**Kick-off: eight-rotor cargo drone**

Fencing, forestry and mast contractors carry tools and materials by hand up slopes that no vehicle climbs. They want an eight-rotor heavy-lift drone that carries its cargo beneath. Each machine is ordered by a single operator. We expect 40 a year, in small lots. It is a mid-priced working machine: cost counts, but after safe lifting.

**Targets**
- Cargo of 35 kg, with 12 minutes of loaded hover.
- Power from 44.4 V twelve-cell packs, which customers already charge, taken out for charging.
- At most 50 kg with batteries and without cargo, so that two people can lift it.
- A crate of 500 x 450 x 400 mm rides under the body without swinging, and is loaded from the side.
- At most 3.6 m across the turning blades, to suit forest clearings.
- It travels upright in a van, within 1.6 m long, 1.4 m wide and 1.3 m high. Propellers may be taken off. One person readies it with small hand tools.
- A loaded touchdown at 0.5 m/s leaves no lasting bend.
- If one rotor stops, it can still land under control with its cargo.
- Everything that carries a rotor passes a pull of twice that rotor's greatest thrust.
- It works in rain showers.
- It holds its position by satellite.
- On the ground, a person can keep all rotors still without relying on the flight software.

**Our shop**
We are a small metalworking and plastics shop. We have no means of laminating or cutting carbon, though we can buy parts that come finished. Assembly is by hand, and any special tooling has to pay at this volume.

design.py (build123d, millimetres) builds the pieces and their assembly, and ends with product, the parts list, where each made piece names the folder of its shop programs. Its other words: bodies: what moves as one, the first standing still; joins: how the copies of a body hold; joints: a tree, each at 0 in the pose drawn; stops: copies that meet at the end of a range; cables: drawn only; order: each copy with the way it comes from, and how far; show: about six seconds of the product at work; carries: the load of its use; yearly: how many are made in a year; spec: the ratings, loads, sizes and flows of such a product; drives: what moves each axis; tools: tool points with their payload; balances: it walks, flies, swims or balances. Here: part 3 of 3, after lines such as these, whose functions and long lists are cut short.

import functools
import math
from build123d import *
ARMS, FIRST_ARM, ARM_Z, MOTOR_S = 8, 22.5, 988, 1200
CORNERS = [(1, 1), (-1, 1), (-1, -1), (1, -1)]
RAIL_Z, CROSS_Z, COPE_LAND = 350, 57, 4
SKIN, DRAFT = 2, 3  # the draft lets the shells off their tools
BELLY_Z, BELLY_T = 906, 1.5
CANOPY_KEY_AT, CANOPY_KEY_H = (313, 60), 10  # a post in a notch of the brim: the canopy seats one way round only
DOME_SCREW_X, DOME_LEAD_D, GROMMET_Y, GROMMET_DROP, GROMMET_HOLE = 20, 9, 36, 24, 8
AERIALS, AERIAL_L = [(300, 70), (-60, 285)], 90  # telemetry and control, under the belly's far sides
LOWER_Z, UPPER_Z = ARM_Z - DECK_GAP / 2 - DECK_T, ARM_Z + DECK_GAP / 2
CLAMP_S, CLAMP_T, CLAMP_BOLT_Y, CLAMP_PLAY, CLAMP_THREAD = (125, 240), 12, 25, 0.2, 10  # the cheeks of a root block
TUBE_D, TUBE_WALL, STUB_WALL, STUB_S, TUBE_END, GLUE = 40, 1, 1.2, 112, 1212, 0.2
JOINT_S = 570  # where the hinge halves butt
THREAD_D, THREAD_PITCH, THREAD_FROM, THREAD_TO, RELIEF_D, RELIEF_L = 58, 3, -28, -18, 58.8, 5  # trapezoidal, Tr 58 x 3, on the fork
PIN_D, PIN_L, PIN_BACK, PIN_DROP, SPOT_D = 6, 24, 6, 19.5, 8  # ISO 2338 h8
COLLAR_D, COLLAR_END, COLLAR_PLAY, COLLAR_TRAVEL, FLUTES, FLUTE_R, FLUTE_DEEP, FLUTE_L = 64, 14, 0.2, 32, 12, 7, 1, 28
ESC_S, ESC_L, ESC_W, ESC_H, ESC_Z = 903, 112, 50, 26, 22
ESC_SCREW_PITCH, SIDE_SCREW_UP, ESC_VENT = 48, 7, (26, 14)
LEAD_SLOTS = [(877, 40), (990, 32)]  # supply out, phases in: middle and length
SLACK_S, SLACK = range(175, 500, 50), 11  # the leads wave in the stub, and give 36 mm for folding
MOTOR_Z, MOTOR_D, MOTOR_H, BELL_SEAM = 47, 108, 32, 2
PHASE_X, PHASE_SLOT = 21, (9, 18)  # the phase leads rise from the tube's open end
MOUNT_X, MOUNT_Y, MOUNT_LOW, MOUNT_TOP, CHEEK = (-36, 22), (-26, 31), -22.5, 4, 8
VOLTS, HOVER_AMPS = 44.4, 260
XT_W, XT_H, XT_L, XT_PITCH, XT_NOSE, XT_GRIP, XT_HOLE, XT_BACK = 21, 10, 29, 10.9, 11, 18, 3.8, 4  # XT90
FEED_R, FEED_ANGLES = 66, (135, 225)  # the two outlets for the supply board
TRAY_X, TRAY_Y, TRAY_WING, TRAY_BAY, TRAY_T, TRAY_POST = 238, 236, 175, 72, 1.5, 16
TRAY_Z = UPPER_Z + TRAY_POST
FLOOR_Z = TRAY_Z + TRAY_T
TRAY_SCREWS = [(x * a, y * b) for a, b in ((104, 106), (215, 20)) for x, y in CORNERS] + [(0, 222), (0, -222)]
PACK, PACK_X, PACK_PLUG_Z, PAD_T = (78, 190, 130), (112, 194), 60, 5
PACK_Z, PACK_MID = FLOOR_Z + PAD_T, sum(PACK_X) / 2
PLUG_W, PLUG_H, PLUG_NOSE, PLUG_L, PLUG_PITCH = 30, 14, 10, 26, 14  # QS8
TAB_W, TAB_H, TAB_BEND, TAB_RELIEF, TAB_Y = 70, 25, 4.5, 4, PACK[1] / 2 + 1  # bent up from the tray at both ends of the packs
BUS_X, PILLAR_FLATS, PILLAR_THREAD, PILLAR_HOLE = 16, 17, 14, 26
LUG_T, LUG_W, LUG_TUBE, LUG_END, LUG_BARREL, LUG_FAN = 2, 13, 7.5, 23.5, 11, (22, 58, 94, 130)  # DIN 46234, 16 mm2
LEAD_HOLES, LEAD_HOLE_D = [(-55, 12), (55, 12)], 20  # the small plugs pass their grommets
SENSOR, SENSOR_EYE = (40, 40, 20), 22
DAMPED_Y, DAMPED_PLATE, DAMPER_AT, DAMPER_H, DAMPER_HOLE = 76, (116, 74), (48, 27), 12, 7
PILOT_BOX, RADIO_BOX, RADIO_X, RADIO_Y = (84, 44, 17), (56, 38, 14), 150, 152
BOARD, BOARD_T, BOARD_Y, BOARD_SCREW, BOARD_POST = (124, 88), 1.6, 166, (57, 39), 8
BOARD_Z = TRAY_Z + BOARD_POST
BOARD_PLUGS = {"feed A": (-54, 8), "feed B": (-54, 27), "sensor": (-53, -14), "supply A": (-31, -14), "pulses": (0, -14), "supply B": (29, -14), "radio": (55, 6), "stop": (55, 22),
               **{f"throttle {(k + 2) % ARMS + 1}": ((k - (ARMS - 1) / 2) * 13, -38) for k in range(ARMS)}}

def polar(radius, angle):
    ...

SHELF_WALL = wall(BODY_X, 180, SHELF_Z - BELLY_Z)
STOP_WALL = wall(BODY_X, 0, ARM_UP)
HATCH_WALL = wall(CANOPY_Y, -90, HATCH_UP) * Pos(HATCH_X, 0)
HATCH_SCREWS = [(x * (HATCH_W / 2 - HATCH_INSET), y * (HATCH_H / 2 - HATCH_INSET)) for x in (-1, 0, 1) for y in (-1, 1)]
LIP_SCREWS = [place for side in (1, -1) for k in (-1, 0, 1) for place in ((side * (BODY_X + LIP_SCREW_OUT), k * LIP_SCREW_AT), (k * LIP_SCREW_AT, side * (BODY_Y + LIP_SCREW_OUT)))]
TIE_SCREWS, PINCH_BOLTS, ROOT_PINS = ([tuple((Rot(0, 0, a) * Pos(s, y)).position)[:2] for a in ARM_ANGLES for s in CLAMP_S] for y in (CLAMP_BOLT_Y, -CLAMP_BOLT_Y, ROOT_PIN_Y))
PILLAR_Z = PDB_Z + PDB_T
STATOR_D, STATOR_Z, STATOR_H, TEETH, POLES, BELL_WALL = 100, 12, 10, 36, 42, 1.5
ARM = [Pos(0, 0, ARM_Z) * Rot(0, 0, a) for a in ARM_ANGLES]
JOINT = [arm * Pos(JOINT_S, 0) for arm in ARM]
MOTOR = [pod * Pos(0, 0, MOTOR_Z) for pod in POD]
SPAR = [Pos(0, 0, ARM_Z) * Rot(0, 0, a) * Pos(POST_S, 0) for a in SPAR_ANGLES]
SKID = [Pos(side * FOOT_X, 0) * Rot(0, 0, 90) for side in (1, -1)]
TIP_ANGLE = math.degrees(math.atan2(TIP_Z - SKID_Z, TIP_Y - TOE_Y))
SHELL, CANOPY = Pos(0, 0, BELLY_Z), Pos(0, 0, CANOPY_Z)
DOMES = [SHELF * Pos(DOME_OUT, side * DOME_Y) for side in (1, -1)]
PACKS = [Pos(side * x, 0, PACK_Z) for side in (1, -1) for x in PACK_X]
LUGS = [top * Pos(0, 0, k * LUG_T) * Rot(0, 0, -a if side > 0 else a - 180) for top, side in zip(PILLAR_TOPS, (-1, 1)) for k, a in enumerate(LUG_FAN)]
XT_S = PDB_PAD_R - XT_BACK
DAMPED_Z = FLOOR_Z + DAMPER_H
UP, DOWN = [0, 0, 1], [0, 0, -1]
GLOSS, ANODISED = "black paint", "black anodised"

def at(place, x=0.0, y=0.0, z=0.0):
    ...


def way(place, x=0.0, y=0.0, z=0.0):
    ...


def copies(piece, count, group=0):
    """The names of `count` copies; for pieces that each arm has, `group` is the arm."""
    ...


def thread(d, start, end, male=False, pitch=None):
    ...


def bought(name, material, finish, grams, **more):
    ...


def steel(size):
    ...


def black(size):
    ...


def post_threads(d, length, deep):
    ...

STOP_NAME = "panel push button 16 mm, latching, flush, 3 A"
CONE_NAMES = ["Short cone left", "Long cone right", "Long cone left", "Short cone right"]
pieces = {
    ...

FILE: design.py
    "Stop button": bought(STOP_NAME, "stainless steel 304", "stainless steel", 16, threads=[thread(16, (0, 0, 0), (0, 0, -15), True, 1)]),
    "Stop button nut": bought(STOP_NAME, "nickel brass", "nickel", 2.4, threads=[thread(16, (0, 0, -SKIN), (0, 0, -SKIN - 3), False, 1)]),
    "Damper": bought("ball damper for a 7 mm hole", "silicone", "blue rubber", 1.5, flexible=True),
    "Grommet": bought("rubber grommet for an 8 mm hole, 4 mm panel", "rubber", "black rubber", 0.7, flexible=True),
    "Tray grommet": bought("rubber grommet for a 20 mm hole, 20 x 15, 1.5 mm panel", "rubber", "black rubber", 1.9, flexible=True),
    "Skid plug": bought("tube end plug for tube dia. 20 x 1-2", "polyethylene", "black plastic", 1.5, flexible=True),
    "Hinge bush": bought("wrapped composite bush 6 x 8 x 10", "mild steel strip with sintered bronze and PTFE lining", "tin-plated steel", 1.65),
    "Belly post": bought("hexagon standoff M5 x 55", "aluminium", "aluminium", 6, threads=post_threads(5, LOWER_Z - BELLY_Z, 14)),
    "Canopy screw": bought("knurled thumb screw M5 x 16, high", "stainless steel 303", "blackened steel", 15, threads=[thread(5, (0, 0, 0), (0, 0, -16), True)]),
    "Clip nut": bought("blind rivet nut M5, flat head, sheet 0.5-3, steel", "zinc steel", "zinc steel", 1.96, threads=[thread(5, (0, 0, -6.5), (0, 0, -12))]),
    "Hatch nut": bought("blind rivet nut M4, flat head, sheet 0.5-3, steel", "zinc steel", "zinc steel", 1.38, threads=[thread(4, (0, 0, -5.5), (0, 0, -10))]),
    "Hatch spacer": bought("aluminium round spacer M4 x 5, plain, outside 8", "aluminium", ANODISED, 0.48),
    "Canopy key": bought("hexagon standoff M4 x 10", "brass", "blackened steel", 2.78, threads=post_threads(4, CANOPY_KEY_H, CANOPY_KEY_H / 2)),
    "Leg washer": bought("large or penny washer ISO7093 M6, 18 x 1.6, zinc steel", "mild steel", "zinc steel", 2.79),
    **dict.fromkeys(("Lower root pin", "Upper root pin"), bought("slotted spring pin ISO 8752 6 x 10, heavy duty, 26.04 kN", "stainless spring steel", "stainless steel", 1.3)),
    "Collar ring": {"bought": "ORING 46x2"}, "Hinge pin": steel("ISO2338 6x24"), "Stub key": black("ISO2338 4x6"), "Tube key": black("ISO2338 4x8"),
    "Deck nut": steel("CLINCH M5"), "Power board standoff": steel("STANDOFF M4x16"), "Tray standoff": steel("STANDOFF M4x16"), "Supply board standoff": steel("STANDOFF M3x8"),
    # Screws that clamp metal or laminate go in with medium threadlocker
    "Lower deck screw": steel("ISO7380 M5x10"), "Upper deck screw": steel("ISO7380 M5x10"), "Stub screw": steel("ISO7380 M5x10"), "Clamp bolt": steel("ISO4762 M5x35"),
    "Socket screw": steel("ISO7380 M5x10"), "Deck bolt": steel("ISO4762 M5x60"), "Spar bolt": steel("ISO4762 M5x65"), "Tray screw": steel("ISO7380 M4x8"),
    "Pinch screw": steel("ISO4762 M4x25"), "Motor screw": steel("ISO4762 M4x10"), "Propeller screw": steel("ISO4762 M4x28"),
    "Power board screw": steel("ISO7380 M4x8"), "Supply board screw": steel("ISO7380 M3x8"),
    # These pass through plastics: they are locked by a nylon patch and go in dry, and a head that lies on plastic is only seated snugly
    "Mount key screw": black("ISO7380 M4x14"), "Pod screw": black("ISO7380 M4x8"), "Belly screw": black("ISO7380 M5x10"), "Canopy key screw": steel("ISO7380 M4x6"),
    "Leg bolt": black("ISO4762 M6x90"), "Antenna screw": steel("ISO7380 M3x8"),
    # The rest go in dry
    "Guard post screw": steel("ISO7380 M5x12"), "Guard screw": steel("ISO7380 M5x12"), "Shelf screw": black("ISO7380 M4x12"), "Shelf nut": steel("ISO10511 M4"), "Hatch screw": black("ISO7380 M4x20"),
    "Lip screw": black("ISO7380 M3x10"), "Lip nut": black("ISO10511 M3"), "Aerial nut": steel("ISO7040 M6"), "Saddle screw": steel("TAPPING 2.9x9.5"),
    "Pillar screw": steel("ISO4762 M8x16"), "Pillar bolt": steel("ISO4762 M8x22"), "Pillar washer": steel("ISO7089 M8"),
}

LEGS = ["Left leg-1", "Right leg-1", "Left leg-2", "Right leg-2"]  # in the order of CORNERS
PROPELLERS = [f"{('Clockwise', 'Anticlockwise')[k % 2]} propeller-{k // 2 + 1}" for k in range(ARMS)]
CONES = [f"{CONE_NAMES[k % 4]}-{k // 4 + 1}" for k in range(ARMS)]
DECK_NUTS, HATCH_NUTS = copies("Deck nut", 4), copies("Hatch nut", len(HATCH_SCREWS))
MODULES = ["Telemetry radio-1", "Control receiver-1", "Current sensor-1"]
PILLAR_NAMES = ["Plus pillar-1", "Minus pillar-1"]
UNLOCKED = COLLAR_TRAVEL / THREAD_PITCH * 360  # the collar leaves its thread after three and a third turns, and is slid the rest of the way
# For folding, the propellers are set 45 degrees off their arms, where they clear floor and neighbours and the motors' cogging keeps them; for the road they come off
FOLD = 90  # a hand lowers the arm while its collar is off; folded, it hangs by its weight

bodies, joints, stops, drives = {"frame": []}, [], [], []
joins = [  # the cage is TIG welded, then aged and coated as one; glue is toughened epoxy
    *[[f"Leg plug-{k + 1}", leg, "weld"] for k, leg in enumerate(LEGS)],
    *[[rail, LEGS[k], "weld"] for rail, ends in (("Long rail-1", (0, 1)), ("Long rail-2", (2, 3)), ("Short rail-1", (3, 0)), ("Short rail-2", (1, 2)),
                                                 ("Cross bar-1", (0, 1)), ("Cross bar-2", (2, 3)), ("Skid-1", (3, 0)), ("Skid-2", (1, 2))) for k in ends],
    *[[long, short, "weld"] for long in copies("Long rail", 2) for short in copies("Short rail", 2)],
    *[[f"Peg-{n}", f"Skid-{n}", "weld"] for n in (1, 2)],
    *[[plug, f"Skid-{k + 1}", "press"] for k in (0, 1) for plug in copies("Skid plug", 2, k)],
    *[[name, "Lower deck-1", "press"] for name in DECK_NUTS + copies("Power board standoff", 4)],
    *[[name, "Upper deck-1", "press"] for name in copies("Tray standoff", len(TRAY_SCREWS))],
    *[[name, "Tray-1", "press"] for name in copies("Supply board standoff", 4)],
    *[[name, f"Spar-{k + 1}", "glue"] for k in range(4) for name in copies("Crush sleeve", 2, k)],
    *[[name, "Fuselage shell-1", "glue"] for name in CONES], *[[name, "Canopy-1", "glue"] for name in ["Vent hood-1"] + copies("Canopy clip", 4)],
    *[[name, "Power board-1", "solder"] for name in PILLAR_NAMES],
    *[[name, panel, "snap"] for piece, panel in (("Grommet", "Fuselage shell-1"), ("Tray grommet", "Tray-1")) for name in copies(piece, 2)],
    *[[name, plate, "snap"] for name in copies("Damper", 4) for plate in ("Tray-1", "Damped plate-1")],
    # Rivet nuts are set by pulling, and fold behind the sheet
    *[[name, "Fuselage shell-1", "crimp"] for name in copies("Clip nut", 4)], *[[name, "Canopy-1", "crimp"] for name in HATCH_NUTS],
    # Foam pieces are self-adhesive, and modules sit on double-sided tape, from which they peel off
    ["Gasket-1", "Fuselage shell-1", "glue"], *[[name, "Canopy-1", "glue"] for name in copies("Port seal", 2)], ["Flight controller-1", "Damped plate-1", "glue"],
    *[[name, "Tray-1", "glue"] for name in MODULES + copies("Battery pad", 2)],
    # Plugs hold by their sprung contacts, and pull out by hand
    *[[f"{plug}-{k + 1}", f"{socket}-{k + 1}", "press"] for plug, socket, count in (("Battery plug", "Battery", 4), ("Arm plug", "Arm socket", ARMS)) for k in range(count)],
    # Straps are pulled tight, and close on their own hooks and loops
    *[[f"Battery strap-{k + 1}", name, "tie"] for k, (x, y) in enumerate(CORNERS) for name in copies("Battery", 2, x < 0)],
    *[[f"Board strap-{k + 1}", name, "tie"] for k, rail in enumerate(copies("Long rail", 2) + copies("Short rail", 2)) for name in ("Cargo board-1", rail)],
]


def put(names, source=None, travel=None, **more):
    step = {"put": [names] if isinstance(names, str) else names, **more}
    return step | ({"from": source, "travel": travel} if source else {})


def group(name, steps, source, travel):
    return [{"group": name, "steps": steps}, put("@" + name, source, travel)]


root_steps, arm_steps, propeller_steps = [], [], []
for k, arm in enumerate(ARM):
    n, out, inward, side = k + 1, way(arm, 1), way(arm, -1), way(arm, 0, 1)
    one = lambda piece: f"{piece}-{n}"
    motor = [one("Motor base"), one("Motor stator"), *copies("Motor bearing", 2, k)]
    bodies[f"arm {n}"] = [*map(one, ("Hinge tongue", "Hinge bush", "Tube key", "Arm tube", "Saddle", "Speed controller", "Lead cover", "Motor mount", "Pod", "Pod wedge", "Pod screw", "Mount key screw")), *motor,
                          *copies("Saddle screw", 8, k), *copies("Pinch screw", 2, k), *copies("Motor screw", 4, k)]
    bodies[f"collar {n}"] = [one("Lock collar"), one("Collar ring"), one("Collar screw")]
    bodies[f"rotor {n}"] = [one("Motor bell"), PROPELLERS[k], one("Hub plate"), *copies("Propeller screw", 4, k)]
    joints += [
        {"name": f"fold {n}", "type": "hinge", "on": "frame", "moves": f"arm {n}", "at": at(JOINT[k], -PIN_BACK, 0, -PIN_DROP), "axis": side, "range": [0, FOLD],
         "after": {f"lock {n}": UNLOCKED}, "holds_by": [one("Lock collar"), one("Hinge fork")]},
        {"name": f"lock {n}", "type": "screw", "on": f"arm {n}", "moves": f"collar {n}", "at": at(JOINT[k]), "axis": out, "pitch": THREAD_PITCH, "range": [0, UNLOCKED], "comes_out": True},
        {"name": f"rotor {n}", "type": "hinge", "on": f"arm {n}", "moves": f"rotor {n}", "at": at(MOTOR[k]), "axis": UP if k % 2 else DOWN}]
    stops += [{"joint": f"fold {n}", "at": angle, "between": [one("Hinge tongue"), one("Hinge fork")]} for angle in (0, FOLD)]
    stops += [{"joint": f"lock {n}", "at": angle, "between": [one("Lock collar"), one(piece)]} for angle, piece in ((0, "Hinge tongue"), (UNLOCKED, "Tube key"))]
    # 120 rpm a volt is 0.08 N m an ampere: 5 N m at 63 A, 8 N m at 100 A. The propeller takes 4.5 N m at 2660 rpm in loaded hover (100 N), and 8 N m at 3570 rpm (182 N).
    # The peak needs 29.8 V of back voltage and 7 V across windings and controller, which packs at 42 V still give with 4 V of sag
    drives.append({"joint": f"rotor {n}", "by": [one("Motor base"), one("Motor bell")], "rated": 5, "peak": 8, "speed": 3570 * 6, "brake": False})
    joins += [
        *[[pin, piece, "press"] for deck in ("Lower", "Upper") for pin in copies(f"{deck} root pin", 2, k) for piece in (one("Root block"), f"{deck} deck-1")], [one("Cone seal"), CONES[k], "glue"],
        [one("Root block"), one("Stub"), "clamp"], [one("Stub"), one("Hinge fork"), "glue"], [one("Stub key"), one("Hinge fork"), "glue"], [one("Hinge pin"), one("Hinge fork"), "glue"],
        [one("Hinge bush"), one("Hinge tongue"), "press"], [one("Arm tube"), one("Hinge tongue"), "glue"], [one("Tube key"), one("Hinge tongue"), "glue"],
        [one("Saddle"), one("Arm tube"), "glue"], [one("Pod wedge"), one("Pod"), "glue"], [one("Motor mount"), one("Arm tube"), "clamp"], [one("Arm socket"), "Power board-1", "solder"]]
    root_steps += group(f"root {n}", [
        put(one("Hinge fork")), put(one("Stub"), inward, 70), put(one("Stub key"), side, 15),
        *group(f"tongue {n}", [put(one("Hinge tongue")), put(one("Hinge bush"), side, 40)], out, 30), put(one("Hinge pin"), side, 50),
        {"group": f"collar {n}", "steps": [put(one("Lock collar")), put(one("Collar ring"), out, 20), put(one("Collar screw"), UP, 15)]},
        put(f"@collar {n}", path=[way(arm, 4 * THREAD_PITCH), way(arm, 90)], lead=THREAD_PITCH, at=at(JOINT[k]))], out, 400)
    arm_steps += group(f"outer arm {n}", [
        put(one("Arm tube")), put(one("Saddle"), UP, 20), put(one("Speed controller"), UP, 20), put(one("Lead cover"), UP, 20),
        *[put(copies("Saddle screw", 4, 2 * k + j), way(arm, 0, y), 20) for j, y in enumerate((1, -1))],
        *group(f"drive {n}", [put(motor + [one("Motor bell")]), put(one("Motor mount"), DOWN, 20), put(copies("Motor screw", 4, k), DOWN, 90),
                              put(one("Pod"), DOWN, 90), put(one("Pod screw"), DOWN, 20), put(one("Pod wedge"), inward, 20)], out, 150),
        put(one("Mount key screw"), DOWN, 25), put(copies("Pinch screw", 2, k), DOWN, 50)], out, 60) + [put(one("Tube key"), side, 15)]
    propeller_steps += [put(PROPELLERS[k], UP, 30), put(one("Hub plate"), UP, 20), put(copies("Propeller screw", 4, k), UP, 40)]

# Each arm's harness is drawn through stub and tube as they go on, and is plugged into the power board through the upper deck's eye. The small leads are
# threaded up through the tray's grommets, with 100 mm to spare, and are plugged in from above. The straps are laid in the tray before it is fitted
order = [
    put(LEGS), put(copies("Leg plug", 4), UP, 20), *group("rails", [put(copies("Long rail", 2)), put("Short rail-1", [1, 0, 0], 30), put("Short rail-2", [-1, 0, 0], 30)], UP, 700),
    put(copies("Cross bar", 2), DOWN, 70), put(copies("Skid", 2), DOWN, 80),
    put("Peg-1", [-1, 0, 0], 20), put("Peg-2", [1, 0, 0], 20),
    *[put(f"Skid plug-{2 * k + j + 1}", way(place * Rot(0, 0, a) * Rot(0, -TIP_ANGLE, 0), 1), 20) for k, place in enumerate(SKID) for j, a in enumerate((0, 180))],
    put("Cargo board-1", UP, 650), put(copies("Board strap", 4), in_place="tied"),
    put(copies("Leg socket", 4), UP, 120), *group("belly", [put("Belly-1"), put(copies("Aerial", 2), DOWN, 20), put(copies("Aerial nut", 2), UP, 20)], UP, 280),
    put(copies("Belly post", 4), UP, 20), put(copies("Belly screw", 4), DOWN, 20),
    *group("lower deck", [put("Lower deck-1"), put(DECK_NUTS, DOWN, 10), put(copies("Power board standoff", 4), DOWN, 25),
                          put(copies("Root block", ARMS), UP, 20), put(copies("Lower root pin", len(ROOT_PINS)), DOWN, 20), put(copies("Lower deck screw", len(TIE_SCREWS)), DOWN, 20)], UP, 130),
    *[step for k, place in enumerate(SPAR) for step in group(f"spar {k + 1}", [put(f"Spar-{k + 1}"), put(copies("Crush sleeve", 2, k), UP, 60)], UP, 120)
      + [put(name, way(place, 0, side), 20) for name, side in zip(copies("Socket screw", 2, k), (1, -1))]],
    *group("power board", [put("Power board-1"), put(copies("Arm socket", ARMS), UP, 15), put(PILLAR_NAMES, UP, 15),
                           *[put(copies(piece, 2), DOWN, 25) for piece in ("Pillar washer", "Pillar disc spring", "Pillar screw")]], UP, 120),
    put(copies("Power board screw", 4), UP, 20),
    *group("upper deck", [put("Upper deck-1"), put(copies("Tray standoff", len(TRAY_SCREWS)), DOWN, 25)], UP, 110),
    put(copies("Upper root pin", len(ROOT_PINS)), UP, 20), put(copies("Spar bolt", 4) + copies("Deck bolt", 4) + copies("Upper deck screw", len(TIE_SCREWS + PINCH_BOLTS)), UP, 80),
    *group("shell", [
        put("Fuselage shell-1"), put(copies("Lip screw", len(LIP_SCREWS)), UP, 15), *[put(name, way(arm, 1), 20) for k, arm in enumerate(ARM) for name in (CONES[k], f"Cone seal-{k + 1}")], put("Gasket-1", UP, 10),
        put(copies("Clip nut", 4) + ["Canopy key-1"], UP, 20), put("Canopy key screw-1", DOWN, 15),
        *group("antennas", [put("Antenna shelf-1"), put(copies("Antenna", 2), UP, 15), put(copies("Antenna screw", 4), DOWN, 15)], way(SHELF_WALL, 0, 0, 1), 20),
        put(copies("Shelf screw", 2), way(SHELF_WALL, 0, 0, 1), 20), *[put(names, way(SHELF_WALL, 0, 0, -1), 15) for names in (copies("Grommet", 2), "Shelf doubler-1", copies("Shelf nut", 2))],
        put("Stop button-1", way(STOP_WALL, 0, 0, 1), 45), put("Stop button nut-1", way(STOP_WALL, 0, 0, -1), 45)], UP, 220),
    put(copies("Leg washer", 4), UP, 10), put(copies("Leg bolt", 4), UP, 100), put(copies("Lip nut", len(LIP_SCREWS)), DOWN, 15),
    *root_steps, put(copies("Stub screw", ARMS), DOWN, 80), put(copies("Clamp bolt", len(PINCH_BOLTS)), DOWN, 100),
    *arm_steps, *[put(f"Arm plug-{k + 1}", path=[way(arm, XT_NOSE + 1), [0, 0, 14], way(arm, -30), [0, 0, 150]]) for k, arm in enumerate(ARM)],
    *group("tray", [
        put("Tray-1"), put(copies("Supply board standoff", 4), DOWN, 15), put(copies("Guard post", 2) + MODULES, UP, 20), put(copies("Guard post screw", 2), DOWN, 20),
        put(copies("Damper", 4) + copies("Tray grommet", 2), UP, 10), put("Damped plate-1", UP, 10)], UP, 120),
    put(copies("Tray screw", len(TRAY_SCREWS)), UP, 20), put("Flight controller-1", UP, 20), put("Supply board-1", UP, 20), put(copies("Supply board screw", 4), UP, 20),
    *[put(copies("Lug", len(LUGS))[k::len(LUG_FAN)], UP, 20) for k in range(len(LUG_FAN))],
    put(copies("Pillar washer", 2, 1), UP, 20), put(copies("Pillar disc spring", 2, 1), UP, 20), put(copies("Pillar bolt", 2), UP, 30),
    put("Bus guard-1", UP, 30), put(copies("Guard screw", 2), UP, 20),
    *propeller_steps,
    put(copies("Battery pad", 2), UP, 50), put(copies("Battery", 4), UP, 150), put(copies("Battery strap", 4), in_place="tied"), put(copies("Battery plug", 4), [0, -1, 0], 15),
    *group("canopy", [
        put("Canopy-1"), put("Vent hood-1", [-1, 0, 0], 20), put(copies("Canopy clip", 4), UP, 40),
        *[put(names, way(HATCH_WALL, 0, 0, 1), 25) for names in (
            HATCH_NUTS + copies("Port seal", 2), copies("Hatch spacer", len(HATCH_SCREWS)), "Hatch-1", copies("Hatch screw", len(HATCH_SCREWS)))]], UP, 130),
    put(copies("Canopy screw", 4), UP, 20),
]

# Rails
#   44.4 V drive rail: four packs in parallel, each with its own protection; 260 A in loaded hover, and 680 to 780 A for seconds. Their 16 mm2 leads go straight to
#     the two pillars of the power board, the plus one through the current sensor: nothing in this rail can switch off in flight. The anti-spark plugs charge
#     the controllers' capacitors, and are the main switch. The packs come out to be charged.
#   Eight branches: each has a 100 A fuse on the power board, an XT90 plug and a twisted pair of 10 AWG leads to the 120 A controller on its arm.
#   Two 44.4 V feeds, with a 3 A fuse each on the power board, go to the two 5 V 3 A converters of the supply board. Either converter alone runs the flight
#     controller, whose multi-core leads take 5 V on to the control receiver and the two antennas; current sensor and telemetry radio hang on self-resetting fuses.
# Each motor: three 12 AWG phase leads from its controller, which has a pulse lead of its own from the supply board, with a latching plug and a series resistor.
#   The controllers read the rotors' back voltage and brake electrically: there are no encoders and no brakes.
# Stop button: latched in, it shorts all eight pulse leads, whatever the flight controller does, and tells it so; a loose lead or a bouncing contact stops nothing.
#   It is for work on the ground. Releasing it starts nothing: the pilot arms the rotors by radio once he is clear of them, and stops them by radio.
# Bullet connectors under each lead cover and in each arm tube let controller and motor be changed; they, the small plugs and the cable ties aren't drawn
WORLD = Location()
RED, BLACK, GREY = "red rubber", "black rubber", "grey rubber"


def lead(d, finish, *points):
    """points: (body, frame, place, direction or None)."""
    return {"d": d, "finish": finish, "through": [[body, at(frame, *place)] + ([way(frame, *heading)] if heading else []) for body, frame, place, heading in points]}


def inboard(d, finish, *points):
    """A lead within the fuselage: each point is a place, or a place and a direction."""
    return lead(d, finish, *[("frame", WORLD, *(p if len(p) == 2 else (p, None))) for p in points])


def header(name):
    x, y = BOARD_PLUGS[name]
    return x, y + BOARD_Y, BOARD_Z + BOARD_T


cables, OUT, RISE, FALL, AHEAD, BACK = [], (1, 0, 0), (0, 0, 1), (0, 0, -1), (0, 1, 0), (0, -1, 0)
PILOT_Z = DAMPED_Z + TRAY_T + PILOT_BOX[2]
LANE_X, ABOVE_PLUGS = (DAMPED_PLATE[0] + 2 * PACK_X[0] - PACK[0]) / 4, BOARD_Z + 26


def up_to_board(name, side, seat):
    """Through a grommet of the tray, along the lane beside the packs, and down on to a header; `seat` is the lead's place in the bundle."""
    x, y, _ = Vector(*LEAD_HOLES[side > 0]) + Vector(*polar(4.5, 60 * seat))
    high, plug = FLOOR_Z + 26 + 5 * seat, header(name)
    return [((x, y, TRAY_Z - 6), RISE), ((x, y, FLOOR_Z + 6), RISE), ((side * LANE_X, 50, high), AHEAD), ((side * LANE_X, plug[1] - 40, high), AHEAD), ((*plug[:2], ABOVE_PLUGS - 12), FALL), (plug, FALL)]


for k, arm in enumerate(ARM):
    limb, plug_z, side = f"arm {k + 1}", PILLAR_Z + XT_H / 2 - ARM_Z, 1 if way(arm, 1)[0] > 0 else -1

    def through_arm(y, z):
        wave = [("frame", arm, (s, y, z + SLACK * (-1) ** j), OUT) for j, s in enumerate(SLACK_S)]
        return [("frame", arm, (CLAMP_S[0], y, z), OUT), *wave, ("frame", arm, (JOINT_S - 40, y, z), OUT), (limb, arm, (JOINT_S + 40, y, z), OUT), (limb, arm, (ESC_S - 80, y, z), OUT)]

    for pole, finish in ((-1, RED), (1, BLACK)):
        cables.append(lead(5.5, finish, ("frame", arm, (XT_S + XT_L + XT_GRIP, pole * XT_PITCH / 2, plug_z), OUT), *through_arm(pole * 3, -1), (limb, arm, (ESC_S, pole * 3, ESC_Z + 8), (1, 0, 0.3))))
    from_board = [("frame", WORLD, place, [-v for v in heading]) for place, heading in up_to_board(f"throttle {k + 1}", side, (k + 2) % 4)[::-1]]
    cables.append(lead(3, GREY, *from_board, ("frame", arm, (STUB_S - 30, 0, 12), (1, 0, -0.3)), *through_arm(0, 3), (limb, arm, (ESC_S, 0, ESC_Z + 12), (1, 0, 0.3))))
    # Across the hinge the three leads lie in a braided sleeve, which is stiff enough to push them back into the stub as the arm is raised
    cables.append(lead(13, "black fabric", *[(body, arm, (JOINT_S + s, 0, 0), OUT) for body, s in (("frame", -60), ("frame", -40), (limb, 40), (limb, 70))]))
    for y in (-4.2, 0, 4.2):
        cables.append(lead(4, BLACK, (limb, arm, (LEAD_SLOTS[1][0] - 4, y, ESC_Z + ESC_VENT[1]), FALL), (limb, arm, (LEAD_SLOTS[1][0] + 20, y, -2), OUT), (limb, arm, (MOTOR_S + CHEEK / 2, y, -2), OUT),
                           (limb, arm, (MOTOR_S + PHASE_X, y, TUBE_D / 2), RISE), (limb, arm, (MOTOR_S + PHASE_X, y, MOTOR_Z + STATOR_Z), RISE)))
for k, pack in enumerate(PACKS):
    x, side, outer = pack.position.X, 1 if k < 2 else -1, k % 2
    for pole, finish in ((-1, RED), (1, BLACK)):
        lug_place = LUGS[(pole > 0) * len(LUG_FAN) + (1 - outer if pole == side else 2 + outer)]
        barrel, loose = (at(lug_place, LUG_END + out, 0, LUG_TUBE / 2) for out in (0, 16))
        lane, far = side * (52 if pole == side else 20) - side * 16 * outer, -PACK[1] / 2 - PLUG_L - 40 - 25 * outer
        cables.append(inboard(8, finish, ((x - pole * PLUG_PITCH / 2, -PACK[1] / 2 - PLUG_L, PACK_Z + PACK_PLUG_Z), BACK), (((x + lane) / 2, far, barrel[2] + 10), (-side, 0, 0)),
                              ((lane, -110, barrel[2]), AHEAD), (loose, None), (barrel, way(lug_place, -1))))
for seat, (name, angle) in enumerate(zip(("feed A", "feed B"), FEED_ANGLES), 4):
    cables.append(inboard(4, RED, ((*polar(FEED_R, angle), PILLAR_Z), RISE), *up_to_board(name, -1, seat)))
for name, finish, x in (("supply A", RED, -34), ("pulses", GREY, -24), ("supply B", RED, 30)):
    cables.append(inboard(3, finish, (header(name), RISE), ((header(name)[0], BOARD_Y - 42, PILOT_Z + 38), BACK), ((x, DAMPED_Y + 14, PILOT_Z), FALL)))
RADIO_TOP, RADIO_END = FLOOR_Z + RADIO_BOX[2], RADIO_X + RADIO_BOX[0] / 2
cables += [
    inboard(3.5, GREY, (header("stop"), RISE), ((90, 195, FLOOR_Z + 28), OUT), ((235, 185, FLOOR_Z + 20), (1, -0.4, -0.1)), ((275, 90, FLOOR_Z), (0, -1, -0.2)), ((270, 30, ARM_Z + 32), (0, -1, -0.6)),
            (at(SHELL * STOP_WALL, 0, 0, -33), OUT)),
    inboard(3, GREY, (header("sensor"), RISE), ((-48, 110, PILOT_Z + 16), BACK), ((-48, 45, PILOT_Z + 16), BACK), ((-BUS_X - 15, 13, FLOOR_Z + SENSOR[2]), FALL)),
    inboard(3, RED, (header("radio"), RISE), ((92, 166, RADIO_TOP + 30), OUT), ((RADIO_X - 18, RADIO_Y + 8, RADIO_TOP), FALL)),
    *[inboard(4, GREY, ((side * 36, DAMPED_Y + 4, PILOT_Z), RISE), ((side * 60, 112, PILOT_Z + 28), (side, 1, 0)), ((side * (RADIO_X - 18), RADIO_Y - 8, RADIO_TOP), FALL)) for side in (1, -1)],
    inboard(2.8, BLACK, ((RADIO_END, RADIO_Y, FLOOR_Z + 7), OUT), ((265, 110, FLOOR_Z + 4), (0.6, -1, -0.2)), ((*AERIALS[0], ARM_Z), FALL), ((*AERIALS[0], BELLY_Z + 10), FALL)),
    inboard(2.8, BLACK, ((-RADIO_X, RADIO_Y + RADIO_BOX[1] / 2, FLOOR_Z + 7), AHEAD), ((-100, 250, FLOOR_Z + 4), (1, 1, -0.2)), ((*AERIALS[1], ARM_Z), FALL), ((*AERIALS[1], BELLY_Z + 10), FALL)),
]
for dome_place, side in zip(DOMES, (1, -1)):
    hole, y = SHELL * SHELF_WALL * Pos(side * GROMMET_Y, -GROMMET_DROP), TAB_Y + 22 - 4 * side
    cables.append(inboard(4, BLACK, (at(dome_place, 0, 0, -6), FALL), (at(hole, 0, 0, 25), way(hole, 0, 0, -1)), (at(hole, 0, 0, -12), way(hole, 0, 0, -1)),
                          ((-295 - 4 * side, 30 - 30 * side, FLOOR_Z - 6), (0, 1, 0.3)), ((-250, y, PILOT_Z + 4), OUT), ((-90, y, PILOT_Z + 14), OUT), ((-30 - 6 * side, DAMPED_Y - 10, PILOT_Z), FALL)))


def every(joint, value):
    return {f"{joint} {k + 1}": value for k in range(ARMS)}


product = {
    "name": "Eight-rotor heavy-lift drone",
    "yearly": 40,
    "pieces": pieces, "bodies": bodies, "joins": joins, "joints": joints, "stops": stops, "drives": drives, "cables": cables, "order": order,
    "balances": True,
    "tools": [{"on": "Long rail-1", "at": [0, 0, RAIL_Z], "payload_kg": 35}],
    "carries": [{"on": copies("Long rail", 2) + copies("Short rail", 2), "newtons": 345}],
    "show": [
        {"move": every("lock", UNLOCKED) | every("rotor", 45), "seconds": 0.7}, {"move": every("fold", FOLD), "seconds": 1}, {"move": every("fold", 0), "seconds": 1}, {"move": every("lock", 0), "seconds": 0.7},
        {"move": every("rotor", 360), "seconds": 0.8}, {"move": every("rotor", 3600), "seconds": 3, "steady": True}],
    "spec": {"grams": 49000, "volts": VOLTS, "watts": 11500, "run_hours": 0.2, "loads": [{"on": "Motor mount-1", "newtons": 370, "way": UP, "at": at(MOTOR[0])}]},
}
